We run robotics courses for schools, and we want a servo-driven robotic hand that we can build as a teaching kit, about 20 a year. It should be a life-size left hand on an upright forearm, standing on a desk and copying a person's hand in front of a webcam. Our software does the seeing and sends the angles over USB to an Arduino Uno R3, which the students already know, so please build it in. Wrist to middle fingertip should be 160 to 200 mm, total height under 450 mm, and mass 1 kg at most, because teachers carry it between rooms.

Every finger has to close on its own, in under a second. The thumb has to bend and also swing across the palm, and the whole hand should turn at least 150° about the forearm's long axis. It should hold a 0.5 kg bottle, and a straight finger should push 5 N at its tip for a moment. For gestures it must stand loose on the desk. For gripping and pushing we can bolt it down with M8 screws from below, and we'll drill the bench to suit you.

Our bench supplies give 6 V and 16 A through an XT30 plug. I want one stop button that cuts the motors, and they mustn't start again by themselves. Students should see how it works, add their own bits to the electronics, and replace a worn part with hand tools. It's indoor use only. Keep it cheap: schools pay for these out of small budgets. How you make it and where you buy is up to you.

---

**What the loads ask for**

The height and hand length leave a foot and forearm about 220 mm tall together and a hand of 180 mm, with its tip 400 mm above the desk. Two load cases size the parts:

- 5 N at the straight middle fingertip, the longest finger at 35 + 30 + 26 = 91 mm. At desk level that is 5 × 0.4 = 2 N m.
- A 0.5 kg bottle, 4.9 N, held by friction.

Independent digits need five drives. Thumb swing and roll bring the total to seven.

**Where seven motors fit**

| Choice | Alternative | Why it loses |
|---|---|---|
| Digit servos in the forearm, pulling tendons | Micro servos in the fingers | Two sides of the case are over 22 mm, in a finger 15 mm wide and deep |
| Two rows of servos, three and two deep | One row of five | 5 × 20.5 = 102.5 mm, in a forearm about 85 mm inside |
| Segments strung on elastic cord | Pinned joints with springs | 14 pins and 14 springs to make and fit |
| Forearm on its own slewing bearing | Forearm on the roll servo's shaft | 5 N × 334 mm = 1.7 N m would rock on a spline 3.8 mm long |

The servos screw to both sides of one central post. The bay stays open in front, so students see the servos and the front pulleys, and the whole pack slides out forward.

**One pulley size for stroke and force**

Closing an empty finger shortens the tendon by about 27 mm, and I allow 3 mm of stretch. A servo turning 180° needs a winding radius of at least 30/π = 9.5 mm for that.

Force sets the upper limit. The tendon passes 7 mm in front of the knuckle, and the cord resists with up to 44 N mm (estimate), so the tendon needs (5 × 91 + 44)/7 = 71 N. Behind its fuse the servo stalls at 2.2 A of its 2.5 A, so at 0.95 N m. With a tenth lost in the liner, that allows 12.0 mm at most. At 12.4 mm the finger would push only 4.8 N. The pulley has 11 mm, round a horn clipped to 17 mm across. It winds 34.5 mm and leaves 4.5 mm for trim and for stretch against an object.

| Axis | Needed | Available |
|---|---|---|
| Middle finger | 71 N in the tendon | 0.95/0.011 × 0.9 = 78 N at stall |
| Roll, 5 N at the little fingertip, 56 mm off axis | 0.28 N m and the bearing's friction | 0.32 N m steady, 0.95 N m at stall |
| Thumb swing | light pinching | 0.15/0.088 = 1.7 N at the tip, at stall |

**Joints without pins**

Each segment has a ridge of 1.5 mm radius that turns in a seat and takes the tendon's pull. Two strands of 2.5 mm latex cord run behind it, hold the joint together and straighten it. They pull about 14 N together (estimate) at 2.6 mm, so 36 N mm. A 15 g finger with its weight 45 mm out needs only 7 N mm. Square back faces stop the joint straight and the notch faces stop it bent.

The cord is one length, looped in the tip and knotted at the back of the palm or under the thumb base, so it can be renewed without glue. The 0.8 mm nylon tendon is clamped under a screw and washer in the tip, where slack is also taken up.

**A thumb that swings without bending**

A micro servo in the palm turns the thumb base. A strap with two screws holds it in its pocket, where hot melt would need heat to renew and tape might let go when the swing stalls. The thumb's tendon rises through a brass tube on the swing axis, so swinging hardly changes its length. A PTFE washer carries the tendon's pull, which keeps it off the small servo.

**Roll and foot**

The forearm's flange, 77 mm across, turns greased between a pad on the cup and a screwed keeper ring. It has 0.5 mm of end play, so tight screws can't clamp it. The horn floats on its spline and the servo gives torque only.

Four holes in the cup's 12 mm floor are tapped M8 on 42 × 18 mm. With the push across the 18 mm spacing and no help from the legs, the two far screws pull 2000/(2 × 38.4) = 26 N each. The same holes let a driver reach the screws that hold the forearm.

Four legs on the cup, 16 mm wide and 8 mm high, reach the corners of a 200 mm square. The bare cup would stand only 29 mm to each side of the axis, and 0.6 N at the middle fingertip would tip it. The power board lies between two legs.

**Making twenty a year**

Mould tools would never pay back at 20 a year, so the shaped parts are filament printed.

| Pieces | Material and process | What it asks of the shape |
|---|---|---|
| Cup, forearm | PLA, printed upright | 45° slope under the cup's rim; a 220 mm bed for its legs |
| Roll adapter, keeper ring, pulleys, servo strap | PLA, printed flat | bearing and keying faces kept level |
| Palm, finger and thumb segments | PLA, printed on their backs | layers run along the hand; flat backs |
| Thumb base, wrist cover | PLA, printed top down | thumb bore drilled true |
| Digit tips | PETG, printed on their backs | takes the clamp screws |
| Servo frame | PETG, printed on its side | bears the servos' warmth; layers run along the post |
| Pivot tube | brass C260, sawn and tumbled | smooth mouths for the tendon |
| Power board | FR4, drilled and soldered | free holes on a 2.54 mm grid |

Bought parts are six standard servos, one micro servo, horns, PTFE liners, elastic cord, tendon, the bottle's 3 mm cord, liquid rubber, the Uno, connectors, the board's components and fasteners.

Before assembly the fronts of the tips and the palm are roughened and brushed with the liquid rubber, about 0.3 mm thick. The servo strap and its screw heads stand 3.4 mm in front of the palm, where a bottle can bear on them, so they are roughened and brushed too, once the strap is on. The rubber is picked out of the heads before they are unscrewed.

**Leads through a turning joint**

Six servo leads drop through a slot in the forearm's floor, loop in the cup and leave by its window. They are tied above and below the joint with about 70 mm between, so the roll flexes a loop and no plug.

The board lies on the desk, in sight. Behind their fuses, all seven servos stalled draw 6 × 2.2 + 0.6 = 13.8 A, inside the supply's 16 A. The stop button opens the servo rail and clears a latch. Only an operator's command through the Uno sets it again. Each servo's current is measured, and a lasting overload makes the Uno back off.

**Assembly and repair**

1. Screw the roll servo into the cup, then fit the adapter and keeper ring.
2. Screw five servos to the frame on the bench, add pulleys and tendons, slide the pack into the bay and screw it from behind.
3. Fit liners, thumb drive, tube and strap to the palm, string the digits, slide the wrist cover on, feed the tendons up through the wrist and liners, and seat the palm's tenon in the wrist with one M4 cross screw.
4. Feed the leads down, screw the forearm on from below, tie the leads, then tension the tendons at the tips.

To change the micro servo, free the tendons at the tips, lift the hand off, pull the tube and unscrew the strap.

**Check against the brief**

| Target | Verdict |
|---|---|
| Hand 160 to 200 mm; height under 450 mm | Met: about 180 and 400 mm |
| Mass up to 1 kg | Estimated 0.94 kg; to be weighed |
| Fingers independent, closed in under 1 s | Independent: met. 156° at 430°/s is 0.36 s unloaded; to be tested on the tendon |
| Thumb bends and swings | Met: closes to 55° and 77°, with 90° of swing |
| Turn of 150° | Met: 180° |
| 5 N at a straight fingertip | (78 × 7 − 44)/91 = 5.5 N at stall, for a moment; to be tested |
| 0.5 kg bottle | Four tips press with 7.3 N together, on two faces. Bare plastic, with friction about 0.3, would hold 4.4 N against 4.9 N. Rubber at 0.5 (estimate) holds 2 × 7.3 × 0.5 = 7.3 N. Twice the weight takes friction 0.67; to be tested |
| Stands loose for gestures | 0.85 × 9.81 × 0.1 = 0.83 N m holds it upright, against 0.23 N m on the bare cup; to be tested with the roll ramped |
| M8 from below; 6 V, 16 A, XT30; Uno and USB | Met: four M8 holes on 42 × 18 mm; 13.8 A with all servos stalled, through an XT30 plug; an Uno R3 on the board, which takes the angles over USB |
| Stop without restart | The model has only holes for the stop button so far; the button, the fuses and the parts for switching, current sensing and voltage conversion must still be drawn. Circuit and software to be tested |
| Visible, extendable, repairable | Met. The bay is open in front, the board has free holes, and the Uno's pins D2 and A0 to A5 are free. Printed parts, cords, tendons and the strapped micro servo need only hand tools. A bare forearm would need its inserts melted in and a stock servo may need its lead extended, each with a soldering iron, so spares come with inserts and long leads fitted |
| Cheap | Not costed; the kit must be priced before release |

The trade-offs I accept, except the first, which stays open:

- Loose, a knock over 0.85 × 9.81 × 0.1/0.4 = 2.1 N at the middle fingertip still tips the arm over, so it must stand well back from the desk's edge. The buyer must be asked whether that will do in a classroom; if not, the legs must be longer.
- The steady push is only about 1.6 N.
- One tendon sets the sum of a digit's angles. Friction and the object share it out.
- The thumb is weak sideways.
- End play lets the fingertip rock by about 2 mm each way.
- Servos hold only while powered, so a stop lets go of the bottle. The kit has a short 3 mm cord for it, which must be tied tightly round its middle before the grip. Its other end is knotted behind a hole in the palm, between the middle and ring knuckles and above the grip, and the bottle should then hang from it, which has to be tested with a full bottle.
- The forearm can't be unscrewed while the cup is bolted to a bench.
- The roll drive has little height to spare, so servo and horn must be measured before the cup is printed.

**What holds up its release**

The kit has to be priced, the board's missing parts have to be drawn, the buyer has to answer on knocks, and the tests named above have to be passed.

design.py (build123d, millimetres) builds the pieces and their assembly, and ends with product, the parts list, where each made piece names the folder of its shop programs. Its other words: bodies: what moves as one, the first standing still; joins: how the copies of a body hold; joints: a tree, each at 0 in the pose drawn; couples: gears, screws, belts and cables; cables: drawn only; order: each copy with the way it comes from, and how far; show: about six seconds of the product at work; beside: lies by the product; yearly: how many are made in a year; spec: the ratings, loads, sizes and flows of such a product; drives: what moves each axis; tools: tool points with their payload. Part 1 of 3:

FILE: design.py
"""Tendon-driven printed left hand on an upright forearm, with its controller on a perforated power board."""
import math

from build123d import *


UP = (Align.CENTER, Align.CENTER, Align.MIN)
DOWN = (Align.CENTER, Align.CENTER, Align.MAX)
Z_UP, Z_DOWN, FRONT, REAR = (0, 0, 1), (0, 0, -1), (0, -1, 0), (0, 1, 0)
FIT = 0.2  # play a side between printed pieces
LEAD_IN = 0.5
WALL = 2.4

# ---- Screws: 2.9 and 2.2 tapping screws (ISO 7049), metric clearance holes (ISO 273)
TAP_D, TAP_L, TAP_PILOT, TAP_CLEAR, HEAD_BORE, TIP_ROOM = 2.9, 13, 2.3, 3.3, 6.4, 0.6
SMALL_TAP_D, SMALL_TAP_L, SMALL_TAP_PILOT, SMALL_TAP_CLEAR, SMALL_HEAD_BORE = 2.2, 9.5, 1.75, 2.5, 4.6
M3_CLEAR, M4_CLEAR, M4_NUT_AF, M4_NUT_H, M4_LOCK_NUT_H = 3.4, 4.5, 7, 3.2, 5
INSERT_D, INSERT_L = 4, 4  # M3 heat-set insert

# ---- Standard servo, MG996R size, 42.9 high to the spline's top and 44.6 to the horn's face: origin under the ears, on the output's axis
SERVO_L, SERVO_W, SERVO_UP, SERVO_DOWN, SERVO_AX = 40.4, 20, 10, 26.7, 10.1
SERVO_EARS, SERVO_EAR_T, SERVO_HOLES, SERVO_HOLE = 54.5, 2.5, (49.5, 10), 4.4
SERVO_BOSS, SERVO_BOSS_H, SPLINE_D, SPLINE_H, SPLINE_TEETH = 13, 2.4, 5.9, 3.8, 25
SERVO_MID = SERVO_AX - SERVO_L / 2
SERVO_WINDOW = SERVO_L + 0.5
SERVO_LEAD_Z = 4 - SERVO_DOWN
SPLINE_TOP = SERVO_UP + SERVO_BOSS_H + SPLINE_H
HORN_LOW, HORN_TOP, HORN_T, HORN_HUB = SPLINE_TOP - 3.3, SPLINE_TOP + 1.7, 2, 8.4
CROSS_REACH, CROSS_W = 8.5, 5
DISC_D, DISC_HOLES_R, DISC_RING, DISC_RING_H = 24, 9, 9, 1
GROMMET_D, GROMMET_T, EYELET_D, EYELET_BORE, EYELET_FLANGE, EYELET_T = 6.4, 0.9, 3.7, 3.1, 5.6, 0.3  # the rubber as squeezed from 1.1
EAR_LIFT, EAR_HEAD = EYELET_T + GROMMET_T, SERVO_EAR_T + GROMMET_T
EAR_PILOT_L = TAP_L - EAR_HEAD - EAR_LIFT + TIP_ROOM
EAR_HOLES = [(SERVO_MID + i * SERVO_HOLES[0] / 2, j * SERVO_HOLES[1] / 2) for i in (-1, 1) for j in (-1, 1)]

# ---- Micro servo, SG90 size, same origin
MICRO_L, MICRO_W, MICRO_UP, MICRO_DOWN, MICRO_AX = 22.8, 12.2, 6.8, 15.9, 6.1
MICRO_EARS, MICRO_EAR_T, MICRO_HOLES, MICRO_BOSS, MICRO_BOSS_H, MICRO_GEAR = 32.3, 2.5, 27.8, 11.6, 4, 5.6
MICRO_SPLINE_D, MICRO_SPLINE_H, MICRO_TEETH = 4.8, 3, 21
MICRO_MID = MICRO_AX - MICRO_L / 2
MICRO_GEAR_X = -6.6
MICRO_LEAD_Z = 3 - MICRO_DOWN
MICRO_SPLINE_TOP = MICRO_UP + MICRO_BOSS_H + MICRO_SPLINE_H
MICRO_HORN_TOP, MICRO_HORN_T, MICRO_HORN_HUB, MICRO_HORN_W, MICRO_REACH = MICRO_SPLINE_TOP + 1.2, 1.5, 7.2, 4.4, 15

# ---- Cup, and the roll's plain slewing bearing: the adapter's flange turns, greased, between the cup's thrust pad and the keeper ring
ARM_R, CUP_H, CUP_FLOOR = 45, 65, 12
CUP_PROFILE = [(29.4, 0), (31.6, 8), (35, 18), (40.8, 35), (43.9, 50), (ARM_R, CUP_H)]
WINDOW_W, WINDOW_H, CUP_TURN = 28, 15, -18
LEG_REACH, LEG_W, LEG_H, LEG_TURN = 138, 16, 8, 33  # four legs, to the corners of a 200 mm square; the power board lies between two of them
CUP_BORE_R, THRUST_R, THRUST_Z = 35, 38.7, CUP_H + 1
FLANGE_R, FLANGE_T, HUB_R, LIP_R, ROLL_PLAY, SEAM = 38.6, 3, 35.3, 35.8, 0.2, 0.3
END_PLAY = 0.5  # between the flange and the ring's lip, so that the ring's screws never clamp it
KEEPER_SCREW_R, KEEPER_SCREW_Z, KEEPER_SCREW_L = 41.5, CUP_H + 5.2, 13
SPLINE_FLOAT = 0.5  # the roll horn has no centre screw and slides on its spline, so the servo's shaft carries torque only
ROLL_EAR_Z = THRUST_Z - HORN_TOP - SPLINE_FLOAT
ROLL_POST_W, ROLL_POST_D, ROLL_LEAD_NOTCH = 22, 8.5, 4.6
BAND_H = 7.6
ARM_Z = CUP_H + BAND_H
PILOT_D, PILOT_FLAT, PILOT_H = 27, 11.5, 3
SLOT_W, SLOT_Y, SLOT_R, HUB_SLOT_R = 42, -17, 40, 33
PEG_X, PEG_Y, PEG, TIE_W, TIE_T, BUNDLE = 8.5, -29.5, (4.4, 2.4, 5.4), 2.5, 1, 4.2  # the leads are tied to two pegs
POST_TIE_X, POST_TIE_Z = 6.7, 23  # and again to two bars on the roll servo's front post, behind the window
FLOOR_SCREWS = [(x, y) for x in (-21, 21) for y in (-9, 9)]
FLOOR_SCREW_Z, DRIVER_HOLE, BENCH_THREAD = ARM_Z - 4, 6.8, 8  # the driver's ways are printed at the core size of M8 and tapped, for the bolts of a bench or plate
ANCHOR_AT, SUPPLY_D = (0, -23.5), 2  # the supply cord is tied to a bar in the cup's floor

# ---- Forearm and wrist
FLOOR_T, LIP_Z, BAY_Y, BAY_CORNER = 6, 80, -4, 12
GUIDE_Z, COLLAR_Z, WRIST_Z, COLLAR_R, WRIST_R = 195, 202.4, 220, 31.3, 28.8
ARM_PROFILE = [(ARM_R, ARM_Z), (44.6, 88), (43.6, 112), (42.1, 139), (40.2, 164), (38.2, 178), (35.2, 191), (COLLAR_R, COLLAR_Z)]
GUIDE_W, GUIDE_HOLE, GUIDE_THROAT, GUIDE_MOUTH, GUIDE_ROUND = 55, 3, 2, 4.5, 8
TENON_LEFT, TENON_RIGHT, TENON_FRONT, TENON_CORNER, TENON_Z, SOCKET_Z = -22, 25.5, -2, 5, 200.4, 200
BOLT_Y, BOLT_Z, BOLT_X, BOLT_L, BOLT_PAD, BOSS_X = 2.6, 205.4, -31, 40, 8, 32
NUT_X = 2.6  # the nut lies in the tenon
KEY_X, KEY_W, KEY_D, KEY_H = 15, 5, 3, 9  # dovetails of the wrist cover
GROOVE_W, GROOVE_D, GROOVE_X = 9, 8.2, 20  # way of the thumb servo's lead and plug

# ---- Servo frame: the servos lie on their sides in two rows, spline to the left (-1) or right (1)
POST_W, LOW_ROW, HIGH_ROW, FRAME_Z0, FRAME_Z1 = 20, 110.5, 166.5, 82.5, 194.4
LAYER = SERVO_W + 0.5
LOW_Y, HIGH_Y = -22.3, -15
FRAME_BACK, SPINE_TOP, SPINE_Y, REAR_STEP = 34, 172, 22, 7.2
FRAME_SCREWS = [(39, 86.5), (37, 141.5), (37, 165)]  # y under the head, and z
PULLEY_D, PULLEY_T, PULLEY_ROOT, PULLEY_LOW, PULLEY_RIM, PULLEY_FLAT = 26.2, 6.5, 21.2, 13.3, 0.6, 1.2
KNOT_SEAT, KNOT_R, KNOT_TURN, EYE_W, EYE_ROUND = 3.2, 7.4, 45, 1.2, 1.2  # the tendon passes a closed eye and is knotted behind it
WRAP = 45  # degrees of tendon that stay on the pulley when its digit is straight
TENDON_D, TENDON_STRETCH, WIRE_D = 0.8, 3, 1.2  # the stretch is that of closing an empty hand
WIND_R = (PULLEY_ROOT + TENDON_D) / 2
# digit: side, y, row, spline at the top (1) or bottom (-1), seat sunk by, tendon leaves at the back (1) or front (-1)
SERVOS = {
    "thumb": (-1, LOW_Y, LOW_ROW, -1, 0, -1),
    "ring": (1, LOW_Y + LAYER, LOW_ROW, -1, 0, 1),
    "middle": (-1, LOW_Y + 2 * LAYER, LOW_ROW, -1, REAR_STEP, 1),
    "little": (1, HIGH_Y, HIGH_ROW, 1, 0, 1),
    "index": (-1, HIGH_Y + LAYER, HIGH_ROW, -1, 0, 1),
}

# ---- Digits: z along the segment from its hinge, the flat back at +y. The joints have no pins: two strands of elastic cord hold the segments together.
BACK, BACK_CHAMFER = 5.5, 1
ROCKER_R, ROCKER_W, ROCKER_PLAY, SIDE_PLAY = 1.5, 11, 0.1, 0.2  # a ridge along each crease turns in a seat and bears the tendon's pull
CORD_X, CORD_Y, CORD_HOLE = 4, 2.9, 3.4  # the cord runs free in these holes, from its knots to the tip
CORD_SIZE, CORD_D = 2.5, 2.2  # braided latex cord as sold, and as fitted three tenths longer
CORD_ARM = ROCKER_R + CORD_D / 2  # the strands lie on the rockers
STOPPER_D, STOPPER_L, STOPPER_X, TAIL_Y = 5.6, 6, 3.3, 9  # an overhand knot in each end, its tail standing out at the back
STOPPER_PLAY, STOPPER_POCKET_L = 0.4, 7.5
TENDON_HOLE, TENDON_INSET = 2, 2.5
TIP_ROUND, TIP_LEDGE, TIP_RECESS_Y, LOOP_Y, LOOP_LIFT, LOOP_BEND = 5, 5, 0.6, 3.2, 2.1, 1.6
TIP_GROOVE_D, TIP_GROOVE_X, TIP_GROOVE_L = 1.4, (2, 3.2), 7  # two grooves over each tip, which draw together toward the pad
CLAMP_Y, CLAMP_SUNK, CLAMP_BORE, CLAMP_L, CLAMP_GAP, WASHER_D, WASHER_T = -0.7, 4, 5.6, 6.5, 0.6, 5, 0.3  # the tendon's clamp in each tip
CLAMP_FEED_Y = -4  # where the tendon comes up beside its clamp
FINGER_BEND, THUMB_BEND = (90, 90, 80), (80, 80)
# width, depth in front of the hinge, segment lengths, range of each joint,
# how far in front of its hinge the tendon enters each segment (less toward the tip
FINGER = (15, 9.5, (32, 27, 22), FINGER_BEND, (7, 6, 3.5))
LONG = (15, 9.5, (35, 30, 26), FINGER_BEND, (7, 6, 3.5))
LITTLE = (14, 9, (23, 19, 18), FINGER_BEND, (6.5, 5.5, 3.2))
THUMB = (16, 11, (28, 28), THUMB_BEND, (8.5, 8.5))
# Joint angles of a closed digit, which set its tendon's travel
FINGER_CLOSED, LITTLE_CLOSED, THUMB_CLOSED = (90, 74, 33), (82, 68, 28), (55, 77)  # the little finger's tip then lies at the mound
# digit: sizes, joint angles when its tendon is wound in, and how far it stands wound in
CURLS = {"index": (FINGER, FINGER_CLOSED, 1), "middle": (LONG, FINGER_CLOSED, 0), "ring": (FINGER, FINGER_CLOSED, 0.81),
         "little": (LITTLE, LITTLE_CLOSED, 0.08), "thumb": (THUMB, THUMB_CLOSED, 0.91)}
DIGITS = {digit: (sizes, [angle * curl for angle in closed], closed) for digit, (sizes, closed, curl) in CURLS.items()}

# ---- Palm
PALM_FRONT, PALM_BACK = -12, 12
HINGE_Y = PALM_BACK - BACK
# z, left edge, right edge, where the mound starts, its height
PALM_ROWS = [(WRIST_Z, -45, 29, 14, 0.4), (233, -45, 32.1, 8.5, 1.6), (246, -45, 35, 2.5, 2.8), (259, -44.9, 37.3, -3, 3.6),
             (272, -44.3, 38.2, 7, 3.2), (285, -43.3, 37.8, 19, 1.8), (298, -42.4, 36.4, 22, 0.6), (314, -41.5, 34, 20, 0.4)]
# finger: x and z of its knuckle, splay, its share of the palm's top edge to the left and right, drop of the bevel
KNUCKLES = {"index": (-32.5, 305.5, -10, 16, 10, 12), "middle": (-8, 309.5, 5, 18, 19, 14.5),
            "ring": (16, 301, 8, 8, 26, 11), "little": (32, 299.5, 24, 7.6, 16, 12.5)}
TWIST = {"index": 0, "middle": 5, "ring": 0, "little": 12}  # about the finger's own length, so that splayed fingers close side by side
BEVEL_D = 10.5
PAD_W, PAD_H = 14, 9  # under the little finger's knuckle
CORD_DEPTH = 8.5  # from a knuckle down to the pocket for its cord's knots
SWING_X, SWING_Y, SWING_POSE, SWING_RANGE = -20, PALM_FRONT + 6.3, 10, 90
GAP_X, GAP_Z0, GAP_Z1, HEEL_X = -9, 227.4, 253.6, -37
MICRO_EAR_Z = 264.8
STRAP_X, STRAP_Z, STRAP_T = (-39.5, -10.3), 268, 1.6  # screws of the strap over the micro servo
BOTTLE_X, BOTTLE_Z, BOTTLE_HOLE = 2, 286, 4  # a bottle's safety cord is knotted behind this hole
DUCT_X, DUCT_W, DUCT_T, DUCT_Y, DUCT_TURN = -4, 5.4, 8.4, PALM_FRONT + 6, 10  # passes the thumb servo's plug
LEAD_NOTCH = 2.4  # lets the root of that lead in with the servo
LINER_D, LINER_BORE, LINER_START, LINER_SUNK, CHANNEL_D, CHANNEL_BEND = 2.5, 1.5, 5, 4, 2.9, 20  # PTFE tube
# finger: where its liner starts, aimed at its pulley, then the corners of its channel in the palm
CHANNELS = {
    "index": [(-19, 9, TENON_Z), (-5.5, 7.5, 224), (-5, 7.5, 256), (-26.5, 4.8, 281)],
    "middle": [(-12, 15, TENON_Z), (-0.5, 7.8, 224), (0, 7.5, 256), (-9.5, 4, 285)],
    "ring": [(17.5, 8.5, TENON_Z), (12, 7, 250), (13, 3.5, 278)],
    "little": [(22.5, 1.5, TENON_Z), (19.5, 4, 226), (19, 4, 256), (22, 2, 277)],
}

# ---- Thumb base: x from the swing axis outward is negative
BASE_R, BASE_Z0, BASE_Z1, BASE_HEEL, BASE_W = 8.3, GAP_Z0 + 0.4, 252, 17, 20.4
THUMB_REACH, THUMB_Z, THUMB_DROOP, BASE_END_LEAN, BASE_FACET = 33, 238, 11, 11, 1.9
TUBE_D, TUBE_WALL, TUBE_L, TUBE_Z, TUBE_RUN = 5, 0.5, 21, WRIST_Z - 3, 5.1  # its end stands out of the palm, to be pulled by
THRUST_WASHER = (5.3, 10, 1)  # PTFE, M5
THUMB_CHANNEL = (-0.8, 244.3, 2.4, 7)  # x and z of the tendon's corner, the channel's width and radius
THUMB_CORD_DEPTH, MICRO_DRIVER_HOLE = 6.5, 4.4

# ---- Power board: perforated on the 2.54 mm grid; origin at its middle, on the underside
PITCH, BOARD_W, BOARD_L, BOARD_T, FOOT_D, FOOT_H = 2.54, 102, 120, 1.6, 8, 4
VOLTS = 6
BOARD_AT, BOARD_TURN = (-64.7, -128.5), 6.5
GRID_COLUMNS, GRID_ROWS, GRID_HOLE, TERMINAL_HOLE, CAP_HOLE, MOUNT_HOLE = 36, 47, 1, 1.3, 1.2, 3.2
FEET = [(x, y) for x in (-42, 42) for y in (-46, 16, 52)] + [(0, 12)]  # at the corners, the terminal and the headers
CHANNEL_ORDER = ("roll", "swing", "thumb", "index", "middle", "ring", "little")
HEADERS = {name: ((2 * k - 5.5) * PITCH, 7 * PITCH) for k, name in enumerate(CHANNEL_ORDER)}  # pin 1: jumper, then signal, supply, ground
VIN_PIN, GROUND_PIN = (11.5 * PITCH, 11 * PITCH), (3.5 * PITCH, 20 * PITCH)
CONTROLS = {name: ((k - 1.5) * PITCH, GROUND_PIN[1]) for k, name in enumerate(("start", "running", "data", "clock"))}  # header behind the servo plugs
TERMINAL_AT, CAP_AT, CAP_D, CAP_H, CAP_PITCH = (16.5 * PITCH, 11 * PITCH), (13.5 * PITCH, 17 * PITCH), 12.5, 25, 5
SWITCH_AT, SWITCH_HOLES = (-42, 3), [(x, y, 0.9) for x in (-2.5, 0, 2.5) for y in (-3, 3)]  # stop button at the free left edge, behind the USB socket
SOLID_PATCHES = [(-18, -44, 26, -4), (-18, -4, 20, 57)]  # no perforations where the parts and heavy tracks lie, under and behind the Uno
HEADER_BAR, HEADER_PIN, HEADER_OUT, HEADER_TAIL, PLUG_T, PLUG_H = 2.54, 0.64, 6, 3, 2.5, 14
CONTACT = HEADER_PIN - 0.04  # a socket's spring contact grips the pin

# ---- Arduino Uno R3: origin at the corner by the jack, on the underside
UNO_AT, UNO_LIFT, UNO_T, UNO_SOCKET_H, UNO_SLEEVE, SLEEVE_D = (-39, -55.5), 4, 1.6, 8.5, 10, 4.5
UNO_OUTLINE = [(0, 0), (66, 0), (66, 2.5), (68.6, 5.1), (68.6, 37.8), (66, 40.4), (66, 51.8), (64.5, 53.4), (0, 53.4)]
UNO_HOLES = [(15.24, 50.8), (66.04, 7.62), (13.97, 2.54), (66.04, 35.56)]
UNO_SOCKETS = {"high": (18.8, 50.8, 10), "low": (45.72, 50.8, 8), "power": (27.94, 2.54, 8), "analog": (50.8, 2.54, 6)}
UNO_CHIP, UNO_USB, UNO_JACK, UNO_CAPS, UNO_CRYSTAL, UNO_RESET = (46.4, 16.5), (1.8, 38.1), (5.2, 7.8), [(18.3, 9.4), (25.2, 9.4)], (18.8, 26), (6, 49.4)
UNO_PROGRAMMERS = [(18.3, 45.5, 3, 2), (65, 28, 2, 3)]  # x, y, and pins each way
UNO_TAIL = HEADER_TAIL - UNO_T  # its leads stand out underneath
UNO_POSTS = [(64.5, 42), (19, 15)]  # nylon posts under the two corners that have no screw
# socket and place of pins D11, D10, D9, D8, D6, D5, D3, then of GND and VIN, then of D12, D13, D7, D4
UNO_PINS = {"roll": ("high", 6), "swing": ("high", 7), "thumb": ("high", 8), "index": ("high", 9), "middle": ("low", 1),
            "ring": ("low", 2), "little": ("low", 4), "ground": ("power", 5), "vin": ("power", 7),
            "start": ("high", 5), "running": ("high", 4), "data": ("low", 0), "clock": ("low", 3)}
SUPPLY_AT, SUPPLY_TURN, SUPPLY_PLUG = (131, -133), -52, (16, 10.2, 5.2)  # XT30 plug


# ================================================================ places
def sin(angle):
    return math.sin(math.radians(angle))


def cos(angle):
    return math.cos(math.radians(angle))


def tan(angle):
    return math.tan(math.radians(angle))


def point(place, x=0, y=0, z=0):
    return (place * Pos(x, y, z)).position


def way(place, x=0, y=0, z=0):
    return (point(place, x, y, z) - place.position).normalized()


def servo_place(digit):
    side, y, row, end, sunk, _ = SERVOS[digit]
    return Plane((side * (POST_W / 2 + EAR_LIFT - sunk), y, row - end * SERVO_MID), x_dir=(0, 0, end), z_dir=(side, 0, 0)).location


CUP = Rot(0, 0, CUP_TURN)
DRIVER_WAYS = [point(CUP.inverse(), x, y) for x, y in FLOOR_SCREWS]
ROLL_SEAT = Pos(0, 0, ROLL_EAR_Z) * Rot(0, 0, -90)
ANCHOR = Plane((*ANCHOR_AT, CUP_FLOOR), x_dir=(0, 1, 0), z_dir=(1, 0, 0)).location
MICRO = Pos(SWING_X, SWING_Y, MICRO_EAR_Z) * Rot(180, 0, 0)
SWING = Pos(SWING_X, SWING_Y, 0) * Rot(0, 0, SWING_POSE)
MICRO_OUTPUT = SWING * Pos(0, 0, MICRO_EAR_Z) * Rot(0, 180, 0)
THUMB_SEAT = Plane((-THUMB_REACH, 0, THUMB_Z), x_dir=(0, 1, 0), z_dir=(-cos(THUMB_DROOP), 0, -sin(THUMB_DROOP))).location
SEATS = {name: Pos(x, HINGE_Y - (CORD_X + CORD_HOLE / 2) * sin(TWIST[name]), z) * Rot(0, splay, 0) * Rot(0, 0, TWIST[name])
         for name, (x, z, splay, *_) in KNUCKLES.items()} | {"thumb": SWING * THUMB_SEAT}
POST_FRONT = -SERVO_MID - SERVO_WINDOW / 2 - ROLL_POST_D
POST_TIES = [Pos(x, POST_FRONT, POST_TIE_Z) * Rot(0, 0, 180) for x in (-POST_TIE_X, POST_TIE_X)]
KEEPER_SCREWS = [place.position for place in PolarLocations(KEEPER_SCREW_R, 4, 45).local_locations]
BOARD = Pos(*BOARD_AT, FOOT_H) * Rot(0, 0, BOARD_TURN)
BOARD_TOP = BOARD * Pos(0, 0, BOARD_T)
UNO = BOARD_TOP * Pos(*UNO_AT, UNO_LIFT)
UNO_TOP = UNO * Pos(0, 0, UNO_T)
TERMINAL = BOARD_TOP * Pos(*TERMINAL_AT) * Rot(0, 0, -90)
SUPPLY = Pos(*SUPPLY_AT, 0) * Rot(0, 0, SUPPLY_TURN)
MOUNTS = [(UNO_AT[0] + x, UNO_AT[1] + y) for x, y in UNO_HOLES[:2]]


def segment_places(digit):
    (_, _, lengths, *_), pose, _ = DIGITS[digit]
    places, place = [], SEATS[digit]
    for length, angle in zip(lengths, pose):
        places.append(place * Rot(angle, 0, 0))
        place = places[-1] * Pos(0, 0, length)
    return places


def tendon_arm(sizes):
    return sizes[1] - TENDON_INSET


def chord(sizes, k, angle):
    """Length of tendon across the notch of joint k, from mouth to mouth."""
    full = sizes[3][k]
    near, far = tendon_arm(sizes) / cos(full / 2), sizes[4][k] / cos(full / 2)
    return math.hypot(near - far * cos(full - angle), far * sin(full - angle))


def winding(digit):
    """Degrees of pulley that close a digit: each notch shortens the tendon as it closes, and the tendon stretches."""
    sizes, _, closed = DIGITS[digit]
    line = sum(chord(sizes, k, 0) - chord(sizes, k, angle) for k, angle in enumerate(closed))
    return math.degrees((line + TENDON_STRETCH) / WIND_R)


def pulley_range(digit):
    curl = CURLS[digit][2]
    return -winding(digit) * curl, winding(digit) * (1 - curl)


def pulley_place(digit):
    side, _, _, end, _, leaves = SERVOS[digit]
    hand = -side * leaves
    return servo_place(digit) * Rot(0, 0, (0 if end > 0 else 180) + hand * (90 + WRAP - pulley_range(digit)[0]) - KNOT_TURN)


def on_pulley(digit, angle):
    """A point of the tendon in the groove, so many degrees above the level of the pulley's axis."""
    return point(servo_place(digit), z=PULLEY_LOW + PULLEY_T / 2) + Vector(0, SERVOS[digit][5] * cos(angle), sin(angle)) * WIND_R


def leaving_angle(digit, guide):
    """Where the tendon leaves its pulley for the guide."""
    run = Vector(guide) - servo_place(digit).position
    return math.degrees(math.atan2(run.Z, SERVOS[digit][5] * run.Y) - math.acos(WIND_R / math.hypot(run.Y, run.Z)))


def mouths(sizes, k):
    """Where the tendon enters and leaves segment k."""
    _, _, lengths, bends, entries = sizes
    entry, arm = Vector(0, -entries[k], entries[k] * tan(bends[k] / 2)), tendon_arm(sizes)
    if k == len(lengths) - 1:
        return entry, Vector(0, CLAMP_FEED_Y, lengths[k] - CLAMP_SUNK)
    return entry, Vector(0, -arm, lengths[k] - arm * tan(bends[k + 1] / 2))


def seat_mouth(sizes):
    """Where the tendon leaves the palm or the thumb base, seen from the digit's seat."""
    return Vector(0, -tendon_arm(sizes), -tendon_arm(sizes) * tan(sizes[3][0] / 2))


def finger_channel(finger):
    """Corners of a finger's liner. It starts in line with the tendon's free run, and ends short of the knuckle."""
    start, *corners = map(Vector, CHANNELS[finger])
    heading = (start - on_pulley(finger, leaving_angle(finger, start))).normalized()
    mouth = point(SEATS[finger], *seat_mouth(DIGITS[finger][0]))
    return [start, start + heading * LINER_START, *corners, mouth + (corners[-1] - mouth).normalized() * LINER_SUNK]


def thumb_channel():
    x, z, _, _ = THUMB_CHANNEL
    arm = tendon_arm(THUMB)
    return [Vector(x, 0, TUBE_Z + TUBE_L - 1), Vector(x, 0, z), point(THUMB_SEAT, 0, -arm, -arm - 4), point(THUMB_SEAT, 0, -arm, -1)]


def clamp_place(digit):
    """The floor of the tendon's clamp in a tip."""
    return segment_places(digit)[-1] * Pos(0, CLAMP_Y, DIGITS[digit][0][2][-1] - CLAMP_SUNK)


# ================================================================ features that pieces share
def block(x0, x1, y0, y1, z0, z1):
    return Solid.make_box(x1 - x0, y1 - y0, z1 - z0, Plane((x0, y0, z0)))


def rod(d, start, end):
    start, end = Vector(start), Vector(end)
    return Solid.make_cylinder(d / 2, (end - start).length, Plane(start, z_dir=end - start))


def prism(corners, x0, x1):
    """A polygon in y and z, drawn out along x."""
    return Solid.extrude(Face(Wire.make_polygon([(x0, y, z) for y, z in corners])), (x1 - x0, 0, 0))


def bent(corners, radius):
    """Straights and arcs through the corners."""
    edges, last = [], corners[0]
    for a, b, c in zip(corners, corners[1:], corners[2:]):
        u, v = (b - a).normalized(), (c - b).normalized()
        half = u.get_angle(v) / 2
        back = min(radius * tan(half), 0.95 * (b - last).length, (0.95 if c == corners[-1] else 0.5) * (c - b).length)
        edges += [Edge.make_line(last, b - u * back), Edge.make_tangent_arc(b - u * back, u, b + v * back)]
        last = b + v * back
    return [*edges, Edge.make_line(last, corners[-1])]


def pipe(d, corners, radius, past=0, roof=None):
    """A bent channel. One that lies while it is printed has a pointed roof toward `roof`."""
    corners = [corners[0] + (corners[0] - corners[1]).normalized() * past, *corners[1:]]
    heading = (corners[1] - corners[0]).normalized()
    mouth = Wire.make_circle(d / 2, Plane(corners[0], z_dir=heading))
    if roof:
        plane, r = Plane(corners[0], x_dir=Vector(roof) - heading * heading.dot(Vector(roof)), z_dir=heading), d / 2
        left, foot, right, ridge = (plane.from_local_coords(spot) for spot in ((r * cos(45), r * sin(45)), (-r, 0), (r * cos(45), -r * sin(45)), (r / cos(45), 0)))
        mouth = Wire([Edge.make_three_point_arc(left, foot, right), Edge.make_line(right, ridge), Edge.make_line(ridge, left)])
    return Solid.sweep(Face(mouth), Wire(bent(corners, radius)))


def turned(profile, inset=0):
    """The body of revolution inside a curve of (radius, z)."""
    curve = Edge.make_spline([Vector(r - inset, 0, z) for r, z in profile])
    a, b = curve @ 0, curve @ 1
    rim = [b, Vector(0, 0, b.Z), Vector(0, 0, a.Z), a]
    face = Face(Wire([curve, *(Edge.make_line(p, q) for p, q in zip(rim, rim[1:]))]))
    return Solid.revolve(face, 360, Axis.Z).rotate(Axis.Z, 90)


def pilot(at, along, d, depth):
    """A hole with a lead-in at its mouth."""
    plane = Plane(at, z_dir=along)
    return [Solid.make_cylinder(d / 2, depth, plane), Solid.make_cone(d / 2 + LEAD_IN, d / 2 - 0.1, LEAD_IN + 0.1, plane)]


def across(d, x0, x1):
    return rod(d, (x0, 0, 0), (x1, 0, 0))


def rocker_seat():
    return across(2 * (ROCKER_R + ROCKER_PLAY), -ROCKER_W / 2 - SIDE_PLAY, ROCKER_W / 2 + SIDE_PLAY)


def cord_holes(z0, z1):
    return [rod(CORD_HOLE, (x, CORD_Y, z0), (x, CORD_Y, z1)) for x in (-CORD_X, CORD_X)]


def digit_seat(depth, twist=0):
    """What is cut from the palm or the thumb base under a digit: the rocker's seat, the cord's holes and the pocket for its knots, which opens square to the back."""
    webs = [block(x - ROCKER_R, x + ROCKER_R, 0, CORD_Y, -ROCKER_R, 1) for x in (-CORD_X, CORD_X)]  # too thin to print between seat and holes
    room = STOPPER_D / 2 + STOPPER_PLAY
    pocket = block(-STOPPER_X - room, STOPPER_X + room, -room - STOPPER_X * sin(twist), TAIL_Y, -depth - STOPPER_POCKET_L, -depth)
    return [rocker_seat(), *webs, *cord_holes(-depth - 1, 1), Pos(0, CORD_ARM) * Rot(0, 0, -twist) * pocket]


def tenon_outline(play):
    """The cross screw draws the tenon against the left wall of its socket."""
    right, back = TENON_RIGHT + 2 * play, PALM_BACK + play
    return [(TENON_LEFT, TENON_FRONT - play), (right, TENON_FRONT - play), (right, back - TENON_CORNER), (right - TENON_CORNER, back), (TENON_LEFT, back)]


def lead_slot(z0, z1, front, radius):
    with BuildPart() as slot:
        with BuildSketch(Plane.XY.offset(z0)) as outline:
            Circle(radius)
            with Locations((0, SLOT_Y)):
                Rectangle(SLOT_W, SLOT_Y - front, align=(Align.CENTER, Align.MAX), mode=Mode.INTERSECT)
            fillet(outline.vertices(), 4)
        extrude(amount=z1 - z0)
    return slot.part


def dovetails(play, z0):
    keys = []
    for x in (-KEY_X, KEY_X):
        neck, foot = KEY_W / 2 + play, KEY_W / 2 + 1.5 + play
        outline = [(-neck, -1), (neck, -1), (neck, 0), (foot, KEY_D + play), (-foot, KEY_D + play), (-neck, 0)]
        keys.append(Solid.extrude(Face(Wire.make_polygon([(x + u, PALM_FRONT + v, z0) for u, v in outline])), (0, 0, WRIST_Z - z0)))
    return keys


# ================================================================ printed pieces
def make_cup():
    room = [(r - WALL - 0.2, z) for r, z in CUP_PROFILE[2:]]
    with BuildPart() as cup:
        add(turned(CUP_PROFILE))
        # legs, which keep the loose arm from tipping
        with BuildSketch():
            for turn in (0, 90):
                SlotOverall(2 * LEG_REACH, LEG_W, rotation=LEG_TURN + turn)
        extrude(amount=LEG_H)
        # thrust pad, which also centres the keeper ring
        with Locations((0, 0, CUP_H)):
            Cylinder(THRUST_R, THRUST_Z - CUP_H, align=UP)
        chamfer(cup.edges().group_by(Axis.Z)[-1], 0.3)
        # the room inside, which closes in at 45 degrees under the rim
        eaves = Solid.make_cone(CUP_BORE_R + CUP_H - 2, CUP_BORE_R, CUP_H - 2)
        add(turned([(room[0][0] - 2.2, CUP_FLOOR), *room]) & eaves, mode=Mode.SUBTRACT)
        with Locations((0, 0, THRUST_Z)):
            Cylinder(CUP_BORE_R, 6, align=DOWN, mode=Mode.SUBTRACT)
        for spot in KEEPER_SCREWS:
            add(pilot(spot + (0, 0, CUP_H), Z_DOWN, SMALL_TAP_PILOT, KEEPER_SCREW_L - (KEEPER_SCREW_Z - CUP_H) + TIP_ROOM), mode=Mode.SUBTRACT)
        # posts for the roll servo's ears; the front one is slotted for its lead, and the rim is notched over the rear one
        near, far, post_top = POST_FRONT + ROLL_POST_D, -SERVO_MID + SERVO_WINDOW / 2, ROLL_EAR_Z - EAR_LIFT
        add(block(-ROLL_POST_W / 2, ROLL_POST_W / 2, POST_FRONT, near, CUP_FLOOR - 1, post_top))
        add(block(-ROLL_POST_W / 2, ROLL_POST_W / 2, far, ARM_R, CUP_FLOOR, post_top) & turned(CUP_PROFILE, 1))
        add(block(-ROLL_LEAD_NOTCH / 2, ROLL_LEAD_NOTCH / 2, POST_FRONT, near, POST_TIE_Z - 2, CUP_H), mode=Mode.SUBTRACT)
        add(block(-SERVO_W / 2 - 0.5, SERVO_W / 2 + 0.5, far, THRUST_R + 0.3, post_top, THRUST_Z), mode=Mode.SUBTRACT)
        # ways round the two bars that the leads are tied to
        with BuildSketch(Plane.XY.offset(POST_TIE_Z - 2 * FIT)):
            with Locations((0, POST_FRONT)):
                Rectangle(ROLL_POST_W, PEG[1] + TIE_T + 0.6, align=(Align.CENTER, Align.MIN))
                with GridLocations(2 * POST_TIE_X, 1, 2, 1):
                    Rectangle(*PEG[:2], align=(Align.CENTER, Align.MIN), mode=Mode.SUBTRACT)
        extrude(amount=TIE_W + 4 * FIT, mode=Mode.SUBTRACT)
        for x, y in EAR_HOLES:
            add(pilot(point(ROLL_SEAT, x, y, -EAR_LIFT), (0, 0, -1), TAP_PILOT, EAR_PILOT_L), mode=Mode.SUBTRACT)
        # driver's ways to the screws that free the forearm; they line up at the roll's home position
        for spot in DRIVER_WAYS:
            add(pilot(spot, Z_UP, DRIVER_HOLE, CUP_FLOOR + 1), mode=Mode.SUBTRACT)
        # tunnel for the tie that takes a pull on the supply cord
        half, gap = PEG[0] / 2, TIE_T + 0.6
        tunnel = block(-half - gap, half + gap, -PEG[1] - gap, 0, -2 * FIT, TIE_W + 2 * FIT) - block(-half, half, -PEG[1], 1, -1, TIE_W + 1)
        add(ANCHOR * tunnel, mode=Mode.SUBTRACT)
        # window for the leads
        with BuildSketch(Plane.XZ.offset(22)):
            with Locations((0, CUP_FLOOR + WINDOW_H / 2)):
                RectangleRounded(WINDOW_W, WINDOW_H, 1)
        extrude(amount=ARM_R, mode=Mode.SUBTRACT)
    return cup.part


def make_roll_adapter():
    with BuildPart() as adapter:
        with Locations((0, 0, THRUST_Z)):
            Cylinder(FLANGE_R, FLANGE_T, align=UP)
            chamfer(adapter.edges().filter_by(GeomType.CIRCLE), 0.3)
            Cylinder(HUB_R, ARM_Z - THRUST_Z, align=UP)
        chamfer(adapter.edges().group_by(Axis.Z)[-1], LEAD_IN)
        # pilot with a flat, which centres and clocks the forearm
        with BuildSketch(Plane.XY.offset(ARM_Z)):
            Circle(PILOT_D / 2)
            with Locations((0, PILOT_FLAT)):
                Rectangle(PILOT_D, PILOT_D, align=(Align.CENTER, Align.MIN), mode=Mode.SUBTRACT)
        extrude(amount=PILOT_H)
        chamfer(adapter.edges().group_by(Axis.Z)[-1], LEAD_IN)
        add(lead_slot(THRUST_Z, ARM_Z, PEG_Y, HUB_SLOT_R), mode=Mode.SUBTRACT)
        with Locations(*[(x, PEG_Y, ARM_Z) for x in (-PEG_X, PEG_X)]):
            Box(*PEG, align=(Align.CENTER, Align.MAX, Align.MIN))
        height = ARM_Z + PILOT_H - THRUST_Z
        add(pilot((0, 0, THRUST_Z), Z_UP, DISC_RING + 2 * FIT, height), mode=Mode.SUBTRACT)
        for place in PolarLocations(DISC_HOLES_R, 4, 45).local_locations:
            add(pilot(place.position + (0, 0, THRUST_Z), Z_UP, SMALL_TAP_PILOT, height), mode=Mode.SUBTRACT)
        with Locations(*[Location((x, y, THRUST_Z), (180, 0, 0)) for x, y in FLOOR_SCREWS]):
            CounterBoreHole(M3_CLEAR / 2, HEAD_BORE / 2, FLOOR_SCREW_Z - THRUST_Z)
    return adapter.part


def make_keeper_ring():
    """The band above the cup. Its bore centres the adapter's flange, and its lip holds it down."""
    bore, lip, top = FLANGE_R + ROLL_PLAY, THRUST_Z + FLANGE_T + END_PLAY, ARM_Z - SEAM
    with BuildPart() as ring:
        with BuildSketch(Plane.XZ) as section:
            Polygon((bore, CUP_H), (ARM_R, CUP_H), (ARM_R, top), (LIP_R, top), (LIP_R, lip), (bore, lip), align=None)
            chamfer(section.vertices().filter_by(lambda corner: (corner.X, corner.Y) != (bore, lip)), 0.3)
        revolve(axis=Axis.Z)
        with Locations(*[spot + (0, 0, top) for spot in KEEPER_SCREWS]):
            CounterBoreHole(SMALL_TAP_CLEAR / 2, SMALL_HEAD_BORE / 2, top - KEEPER_SCREW_Z)
    return ring.part


def collar():
    return Solid.make_cone(COLLAR_R, WRIST_R, WRIST_Z - COLLAR_Z, Plane((0, 0, COLLAR_Z), x_dir=(0, 1, 0)))


def make_forearm():
    floor = ARM_Z + FLOOR_T
    with BuildPart() as arm:
        add([turned(ARM_PROFILE), collar()])
        add(turned(ARM_PROFILE, WALL) & block(-ARM_R, ARM_R, -ARM_R, ARM_R, floor, GUIDE_Z), mode=Mode.SUBTRACT)
        # the open bay, and the seat of the wrist cover
        with BuildSketch(Plane.YZ) as bay:
            Polygon((-50, LIP_Z), (BAY_Y, LIP_Z), (BAY_Y, COLLAR_Z), (PALM_FRONT, COLLAR_Z), (PALM_FRONT, WRIST_Z + 1), (-50, WRIST_Z + 1), align=None)
            fillet(bay.vertices().group_by(Axis.Y)[0].sort_by(Axis.X)[-1], BAY_CORNER)
        extrude(amount=50, both=True, mode=Mode.SUBTRACT)
        add(block(-GUIDE_W / 2, GUIDE_W / 2, PALM_FRONT, BAY_Y + 1, GUIDE_Z, COLLAR_Z + 0.5))
        # bed for the servo frame, with a rail on each side
        bed = block(-POST_W / 2 - 2.4, POST_W / 2 + 2.4, FRAME_BACK - 2, ARM_R, floor - 1, SPINE_TOP) & turned(ARM_PROFILE, 1)
        add(bed - block(-POST_W / 2 - FIT, POST_W / 2 + FIT, 0, FRAME_BACK, floor, GUIDE_Z))
        for y, z in FRAME_SCREWS:
            add([rod(TAP_CLEAR, (0, FRAME_BACK - 1, z), (0, 50, z)), rod(HEAD_BORE, (0, y, z), (0, 50, z))], mode=Mode.SUBTRACT)
        # floor: pilot, lead slot and blind seats for the inserts
        with BuildSketch(Plane.XY.offset(ARM_Z)):
            Circle(PILOT_D / 2 + FIT)
            with Locations((0, PILOT_FLAT + FIT)):
                Rectangle(PILOT_D, PILOT_D, align=(Align.CENTER, Align.MIN), mode=Mode.SUBTRACT)
        extrude(amount=FLOOR_T, mode=Mode.SUBTRACT)
        add(lead_slot(ARM_Z, floor, -ARM_R, SLOT_R), mode=Mode.SUBTRACT)
        for x, y in FLOOR_SCREWS:
            add(pilot((x, y, ARM_Z), (0, 0, 1), INSERT_D, INSERT_L + 1), mode=Mode.SUBTRACT)
        # wrist: socket for the palm's tenon, with a lead-in
        with BuildSketch(Plane.XY.offset(SOCKET_Z)):
            Polygon(*tenon_outline(FIT), align=None)
        extrude(amount=WRIST_Z - SOCKET_Z, mode=Mode.SUBTRACT)
        with BuildSketch(Plane.XY.offset(WRIST_Z)):
            Polygon(*tenon_outline(FIT), align=None)
            offset(amount=LEAD_IN, kind=Kind.INTERSECTION)
        extrude(amount=-2 * LEAD_IN, taper=45, mode=Mode.SUBTRACT)
        # pocket behind it, which leads the middle finger's liner down to its guide; room for the end of the pivot tube
        (x, y, _), half = CHANNELS["middle"][0], CHANNEL_D / 2 + 0.1
        with BuildSketch(Plane.XZ.offset(-PALM_BACK)):
            Polygon((x - half, SOCKET_Z), (x + half, SOCKET_Z), (x + half + 0.6, SOCKET_Z + 4), (x + 10, WRIST_Z - 3), (x + 10, WRIST_Z), (x - half, WRIST_Z), align=None)
        extrude(amount=PALM_BACK - y - half, mode=Mode.SUBTRACT)
        add(block(SWING_X - TUBE_D / 2 - 0.3, SWING_X + TUBE_D / 2 + 0.3, SWING_Y - TUBE_D / 2 - 0.3, TENON_FRONT, TUBE_Z, WRIST_Z), mode=Mode.SUBTRACT)
        # pad under the cross screw's head, and a boss on the far side
        add(rod(BOLT_PAD, (BOLT_X, BOLT_Y, BOLT_Z), (BOLT_X + 3, BOLT_Y, BOLT_Z)))
        add(rod(BOLT_PAD, (BOSS_X - 4, BOLT_Y, BOLT_Z), (BOSS_X, BOLT_Y, BOLT_Z)))
        add(rod(BOLT_PAD + 0.4, (-50, BOLT_Y, BOLT_Z), (BOLT_X, BOLT_Y, BOLT_Z)), mode=Mode.SUBTRACT)
        add(rod(M4_CLEAR, (-50, BOLT_Y, BOLT_Z), (0, BOLT_Y, BOLT_Z)), mode=Mode.SUBTRACT)
        # finger guides: funnels in line with the tendons, which pass without touching; the throat stops the liner
        for finger in CHANNELS:
            start, ahead, *_ = finger_channel(finger)
            add(Solid.make_cone(GUIDE_THROAT / 2, GUIDE_MOUTH / 2, TENON_Z - GUIDE_Z + 1, Plane(start, z_dir=start - ahead)), mode=Mode.SUBTRACT)
        # the thumb's guide has a bell mouth
        with BuildSketch(Plane((SWING_X, SWING_Y, GUIDE_Z), x_dir=(1, 0, 0), z_dir=FRONT)):
            Rectangle(GUIDE_HOLE / 2 + GUIDE_ROUND / 4, GUIDE_ROUND / 2, align=(Align.MIN, Align.MIN))
            Rectangle(GUIDE_HOLE / 2, WRIST_Z - GUIDE_Z, align=(Align.MIN, Align.MIN))
            with Locations((GUIDE_HOLE / 2 + GUIDE_ROUND, GUIDE_ROUND / 2)):
                Circle(GUIDE_ROUND, mode=Mode.SUBTRACT)
        revolve(axis=Axis((SWING_X, SWING_Y, 0), Z_UP), mode=Mode.SUBTRACT)
        # lead groove, dovetail slots
        with BuildSketch(Plane.XZ.offset(-PALM_FRONT)):
            edge = [(GROOVE_X, GUIDE_Z), (GROOVE_X, GUIDE_Z + 2), (DUCT_X, WRIST_Z - 4), (DUCT_X, WRIST_Z)]
            Polygon(*[(x + GROOVE_W / 2, z) for x, z in edge], *[(x - GROOVE_W / 2, z) for x, z in edge[::-1]], align=None)
        extrude(amount=-GROOVE_D, mode=Mode.SUBTRACT)
        add(dovetails(FIT, WRIST_Z - KEY_H), mode=Mode.SUBTRACT)
    return arm.part


def make_wrist_cover():
    with BuildPart() as cover:
        add(collar())
        chamfer(cover.edges().filter_by(GeomType.CIRCLE), 0.6)
        split(bisect_by=Plane.XZ.offset(-PALM_FRONT + 0.1))
        add(dovetails(0, WRIST_Z - KEY_H))
    return cover.part


def make_servo_frame():
    low_front, high_front = LOW_Y - SERVO_W / 2 + 1, HIGH_Y - SERVO_W / 2 + 1
    low_back, high_back = LOW_Y + 2.5 * LAYER + FIT, HIGH_Y + 1.5 * LAYER + FIT
    half = SERVO_WINDOW / 2
    with BuildPart() as frame:
        with BuildSketch(Plane.YZ):
            Polygon((low_front, FRAME_Z0), (FRAME_BACK, FRAME_Z0), (FRAME_BACK, SPINE_TOP), (SPINE_Y, FRAME_Z1), (high_front, FRAME_Z1),
                    (high_front, HIGH_ROW + half), (high_back, HIGH_ROW + half), (high_back, HIGH_ROW - half), (low_front, HIGH_ROW - half),
                    (low_front, LOW_ROW + half), (low_back, LOW_ROW + half), (low_back, LOW_ROW - half), (low_front, LOW_ROW - half), align=None)
        extrude(amount=POST_W / 2, both=True)
        chamfer(frame.edges().filter_by(Axis.X).filter_by_position(Axis.Y, low_front, high_front), LEAD_IN)
        # sunk seat of the rearmost servo
        add(block(-POST_W, REAR_STEP - POST_W / 2, low_back - LAYER - FIT, low_back, FRAME_Z0, LOW_ROW + (SERVO_HOLES[0] + GROMMET_D) / 2 + FIT), mode=Mode.SUBTRACT)
        for digit in SERVOS:
            place = servo_place(digit)
            for x, y in EAR_HOLES:
                add(pilot(point(place, x, y, -EAR_LIFT), way(place, z=-1), TAP_PILOT, EAR_PILOT_L), mode=Mode.SUBTRACT)
        for y, z in FRAME_SCREWS:
            add(pilot((0, FRAME_BACK, z), (0, -1, 0), TAP_PILOT, TAP_L - (y - FRAME_BACK) + TIP_ROOM), mode=Mode.SUBTRACT)
    return frame.part


def make_pulley():
    top, mid, rim, root = PULLEY_LOW + PULLEY_T, PULLEY_LOW + PULLEY_T / 2, PULLEY_D / 2, PULLEY_ROOT / 2
    flat = PULLEY_FLAT / 2
    with BuildPart() as pulley:
        with BuildSketch(Plane.XZ):
            Polygon((M3_CLEAR / 2, PULLEY_LOW), (rim, PULLEY_LOW), (rim, PULLEY_LOW + PULLEY_RIM), (root, mid - flat), (root, mid + flat),
                    (rim, top - PULLEY_RIM), (rim, top), (M3_CLEAR / 2, top), align=None)
        revolve(axis=Axis.Z)
        # pocket that keys it to the cross horn
        with BuildSketch(Plane.XY.offset(PULLEY_LOW)):
            Circle(HORN_HUB / 2 + 0.4)
            for turn in (0, 90):
                SlotOverall(2 * (CROSS_REACH + FIT), CROSS_W + 2 * FIT, rotation=turn)
        extrude(amount=HORN_TOP - PULLEY_LOW, mode=Mode.SUBTRACT)
        # a seat for the tendon's knot, and a closed eye from it that rounds out into the groove
        outward = (Align.MIN, Align.CENTER)
        with BuildSketch(Plane.XY.offset(mid - flat).rotated((0, 0, KNOT_TURN))):
            with Locations((root - EYE_ROUND, 0)):
                Rectangle(rim, EYE_W + 2 * EYE_ROUND, align=outward)
                with GridLocations(1, EYE_W + 2 * EYE_ROUND, 1, 2):
                    Circle(EYE_ROUND, mode=Mode.SUBTRACT)
            with Locations((KNOT_R, 0)):
                Rectangle(root - EYE_ROUND - KNOT_R, EYE_W, align=outward)
        extrude(amount=PULLEY_FLAT, mode=Mode.SUBTRACT)
        add(Rot(0, 0, KNOT_TURN) * rod(KNOT_SEAT, (KNOT_R, 0, mid - KNOT_SEAT / 2), (KNOT_R, 0, top)), mode=Mode.SUBTRACT)
    return pulley.part

def palm_section(z, left, right, crease, mound):
    def at(*spots):
        return [Vector(x, y, z) for x, y in spots]
    crown = PALM_FRONT - mound
    return Wire([
        Edge.make_line(*at((left + 2, PALM_BACK), (right - 3, PALM_BACK))),
        Edge.make_bezier(*at((right - 3, PALM_BACK), (right - 1, PALM_BACK - 2), (right, 6), (right, 0))),
        Edge.make_bezier(*at((right, 0), (right, crown + 6), (right - 3, crown), (right - 10, crown))),
        Edge.make_bezier(*at((right - 10, crown), ((2 * right - 20 + crease) / 3, crown), (crease, PALM_FRONT))),
        Edge.make_line(*at((crease, PALM_FRONT), (left + 3, PALM_FRONT))),
        Edge.make_bezier(*at((left + 3, PALM_FRONT), (left + 1, PALM_FRONT), (left, PALM_FRONT + 2), (left, 0))),
        Edge.make_bezier(*at((left, 0), (left, 6), (left, PALM_BACK - 2), (left + 2, PALM_BACK))),
    ])


def make_palm():
    def micro(x0, x1, z0, z1):
        return MICRO * block(x0, x1, -MICRO_W / 2, MICRO_W, z0, z1)
    with BuildPart() as palm:
        add(Solid.make_loft([palm_section(*row) for row in PALM_ROWS]))
        # gap for the thumb base, and the heel below it
        with BuildSketch(Plane.XZ):
            Polygon((-50, WRIST_Z - 1), (-WRIST_R, WRIST_Z - 1), (-WRIST_R, WRIST_Z), (HEEL_X, GAP_Z0 - 1), (HEEL_X, GAP_Z0),
                    (GAP_X, GAP_Z0), (GAP_X, GAP_Z1), (-50, GAP_Z1), align=None)
        extrude(amount=20, both=True, mode=Mode.SUBTRACT)
        # a bevelled seat for each finger
        for finger, (_, _, _, left, right, drop) in KNUCKLES.items():
            front = PALM_FRONT - HINGE_Y
            seat = [(10, 0), (0, 0), (-BEVEL_D, -BEVEL_D), (front, -drop), (front - 6, -drop - 3), (front - 6, 30), (10, 30)]
            add(SEATS[finger] * prism(seat, -left, right), mode=Mode.SUBTRACT)
        # pad that carries the little finger's seat and back stop where the palm's edge falls away
        pad = SEATS["little"] * prism([(BACK + 3, 0), (0, 0), (-3, -3), (-3, -PAD_H), (BACK + 3, -PAD_H)], -PAD_W / 2, PAD_W / 2)
        pad -= SEATS["ring"] * block(0, FINGER[0] / 2 + 0.5, -BACK, 2 * BACK, 0, PAD_H)
        add(split(pad, Plane.XZ.offset(-PALM_BACK), mode=Mode.PRIVATE))
        # tenon into the wrist
        with BuildPart(mode=Mode.PRIVATE) as tenon:
            with BuildSketch(Plane.XY.offset(TENON_Z)):
                Polygon(*tenon_outline(0), align=None)
            extrude(amount=WRIST_Z - TENON_Z)
            chamfer(tenon.edges().group_by(Axis.Z)[0], 0.8)
        add(tenon.part)
        add(rod(M4_CLEAR, (BOLT_X, BOLT_Y, BOLT_Z), (BOLT_X + BOLT_L + 1, BOLT_Y, BOLT_Z)), mode=Mode.SUBTRACT)
        flat = M4_NUT_AF / 2 + FIT
        trap = [(TENON_FRONT - 1, -flat), (BOLT_Y + flat * tan(30), -flat), (BOLT_Y + flat / cos(30), 0), (BOLT_Y + flat * tan(30), flat), (TENON_FRONT - 1, flat)]
        add(prism([(y, BOLT_Z + z) for y, z in trap], NUT_X, NUT_X + M4_LOCK_NUT_H + 2 * FIT), mode=Mode.SUBTRACT)
        # pocket of the micro servo: case, ears, collar, lead and its duct
        case = (MICRO_MID - MICRO_L / 2 - 0.3, MICRO_AX + 0.3)
        add([micro(*case, -MICRO_DOWN - 0.3, MICRO_UP + 0.3),
             micro(MICRO_MID - MICRO_EARS / 2 - 0.5, MICRO_MID + MICRO_EARS / 2 + 0.5, -FIT, MICRO_EAR_T + FIT),
             micro(MICRO_GEAR_X - MICRO_GEAR / 2 - 0.5, case[1], 0, MICRO_EAR_Z - GAP_Z1 + 1)], mode=Mode.SUBTRACT)
        duct_top = MICRO_EAR_Z + MICRO_DOWN + 0.3
        add([block(DUCT_X - DUCT_W / 2, DUCT_X + DUCT_W / 2, DUCT_Y - DUCT_T / 2, DUCT_Y + DUCT_T / 2, WRIST_Z, duct_top),
             block(SWING_X, DUCT_X + DUCT_W / 2, DUCT_Y - DUCT_T / 2, DUCT_Y + DUCT_T / 2, duct_top - DUCT_TURN, duct_top),
             block(SWING_X, SWING_X + case[1] + LEAD_NOTCH, PALM_FRONT - 1, DUCT_Y, duct_top - DUCT_TURN, duct_top)], mode=Mode.SUBTRACT)
        add(pilot((SWING_X, SWING_Y, WRIST_Z), Z_UP, TUBE_D, GAP_Z0 - WRIST_Z), mode=Mode.SUBTRACT)
        # screws of the servo's strap, and the hole for a bottle's safety cord
        for x in STRAP_X:
            add(pilot((x, PALM_FRONT, STRAP_Z), REAR, SMALL_TAP_PILOT, CLAMP_L - STRAP_T + TIP_ROOM), mode=Mode.SUBTRACT)
        add(pilot((BOTTLE_X, PALM_FRONT, BOTTLE_Z), REAR, BOTTLE_HOLE, PALM_BACK - PALM_FRONT + 1), mode=Mode.SUBTRACT)
        # knuckles; channels for the liners, each with a shoulder and a narrower mouth at its knuckle
        for finger in KNUCKLES:
            add([SEATS[finger] * cut for cut in digit_seat(CORD_DEPTH, TWIST[finger])], mode=Mode.SUBTRACT)
            corners = finger_channel(finger)
            add(pipe(CHANNEL_D, corners, CHANNEL_BEND, past=2, roof=FRONT), mode=Mode.SUBTRACT)
            heading = (corners[-1] - corners[-2]).normalized()
            add(rod(TENDON_HOLE, corners[-1] - heading, corners[-1] + heading * (LINER_SUNK + 2)), mode=Mode.SUBTRACT)
    return palm.part


def make_servo_strap():
    """It closes the micro servo's pocket, and a low step on it bears on the case."""
    low, high = STRAP_Z - 2.5, STRAP_Z + 9.5
    with BuildPart() as strap:
        add(block(STRAP_X[0] - 2.5, STRAP_X[1] + 2.5, PALM_FRONT - STRAP_T, PALM_FRONT, low, high))
        add(block(SWING_X + MICRO_MID - MICRO_L / 2, SWING_X + MICRO_AX, PALM_FRONT - 1, SWING_Y - MICRO_W / 2, low, high))
        for x in STRAP_X:
            add(rod(SMALL_TAP_CLEAR, (x, PALM_FRONT - STRAP_T - 1, STRAP_Z), (x, PALM_FRONT + 1, STRAP_Z)), mode=Mode.SUBTRACT)
    return strap.part


def make_thumb_base():
    half, end = BASE_W / 2, -THUMB_REACH - 6
    chin = point(THUMB_SEAT, 0, BACK, 0)
    with BuildPart() as base:
        with BuildSketch(Plane.XY.offset(BASE_Z0)):
            with BuildLine():
                ThreePointArc((0, -BASE_R), (BASE_R, 0), (0, BASE_R))
                Polyline((0, BASE_R), (-BASE_HEEL, half), (end, half), (end, -half), (-BASE_HEEL, -half), (0, -BASE_R))
            make_face()
        extrude(amount=BASE_Z1 - BASE_Z0)
        # side outline: the underside rises to the hinge, and the end leans back
        rise = BASE_Z1 - THUMB_Z + 1
        with BuildSketch(Plane.XZ):
            Polygon((-BASE_HEEL, BASE_Z0), (chin.X, chin.Z), (-THUMB_REACH, THUMB_Z), (-THUMB_REACH + rise * tan(BASE_END_LEAN), THUMB_Z + rise),
                    (end - 1, THUMB_Z + rise), (end - 1, BASE_Z0 - 1), (-BASE_HEEL, BASE_Z0 - 1), align=None)
        extrude(amount=BASE_W, both=True, mode=Mode.SUBTRACT)
        # facet along the upper front edge
        facet = [[(x, -half - 2, BASE_Z1 + 1), (x, y + 0.5, BASE_Z1 + 1), (x, -half - 2, BASE_Z1 - (y + half + 2) * BASE_FACET)] for x, y in ((0, -BASE_R - 0.2), (end, -half + 5.5))]
        add(Solid.make_loft([Wire.make_polygon(corners) for corners in facet], ruled=True), mode=Mode.SUBTRACT)
        # notch that the first segment folds into, and its hinge
        width = THUMB[0] / 2 + 0.3
        add(THUMB_SEAT * prism([(0, 0), (-25, -25 * tan(THUMB_BEND[0] / 2)), (-25, 10), (0, 10)], -width, width), mode=Mode.SUBTRACT)
        add([THUMB_SEAT * cut for cut in digit_seat(THUMB_CORD_DEPTH)], mode=Mode.SUBTRACT)
        # recess that keys it to the horn
        horn_face = MICRO_EAR_Z - MICRO_HORN_TOP
        with BuildSketch(Plane.XY.offset(horn_face)):
            Circle(MICRO_HORN_HUB / 2 + 0.15)
            with Locations((-(MICRO_REACH - MICRO_HORN_W / 2) / 2, 0)):
                SlotOverall(MICRO_REACH + MICRO_HORN_W / 2 + 0.3, MICRO_HORN_W + 0.3)
        extrude(amount=5, mode=Mode.SUBTRACT)
        # seat of the washer that bears the tendon's pull; bore for the pivot tube; way for the horn's screw; the tendon's channel
        washer_top = GAP_Z0 + THRUST_WASHER[2]
        add(rod(THRUST_WASHER[1] + 2 * FIT, (0, 0, BASE_Z0), (0, 0, washer_top)), mode=Mode.SUBTRACT)
        add(pilot((0, 0, washer_top), Z_UP, TUBE_RUN, TUBE_Z + TUBE_L + 0.3 - washer_top), mode=Mode.SUBTRACT)
        add(rod(MICRO_DRIVER_HOLE, (0, 0, BASE_Z0), (0, 0, horn_face)), mode=Mode.SUBTRACT)
        add(pipe(THUMB_CHANNEL[2], thumb_channel(), THUMB_CHANNEL[3]), mode=Mode.SUBTRACT)
    return base.part
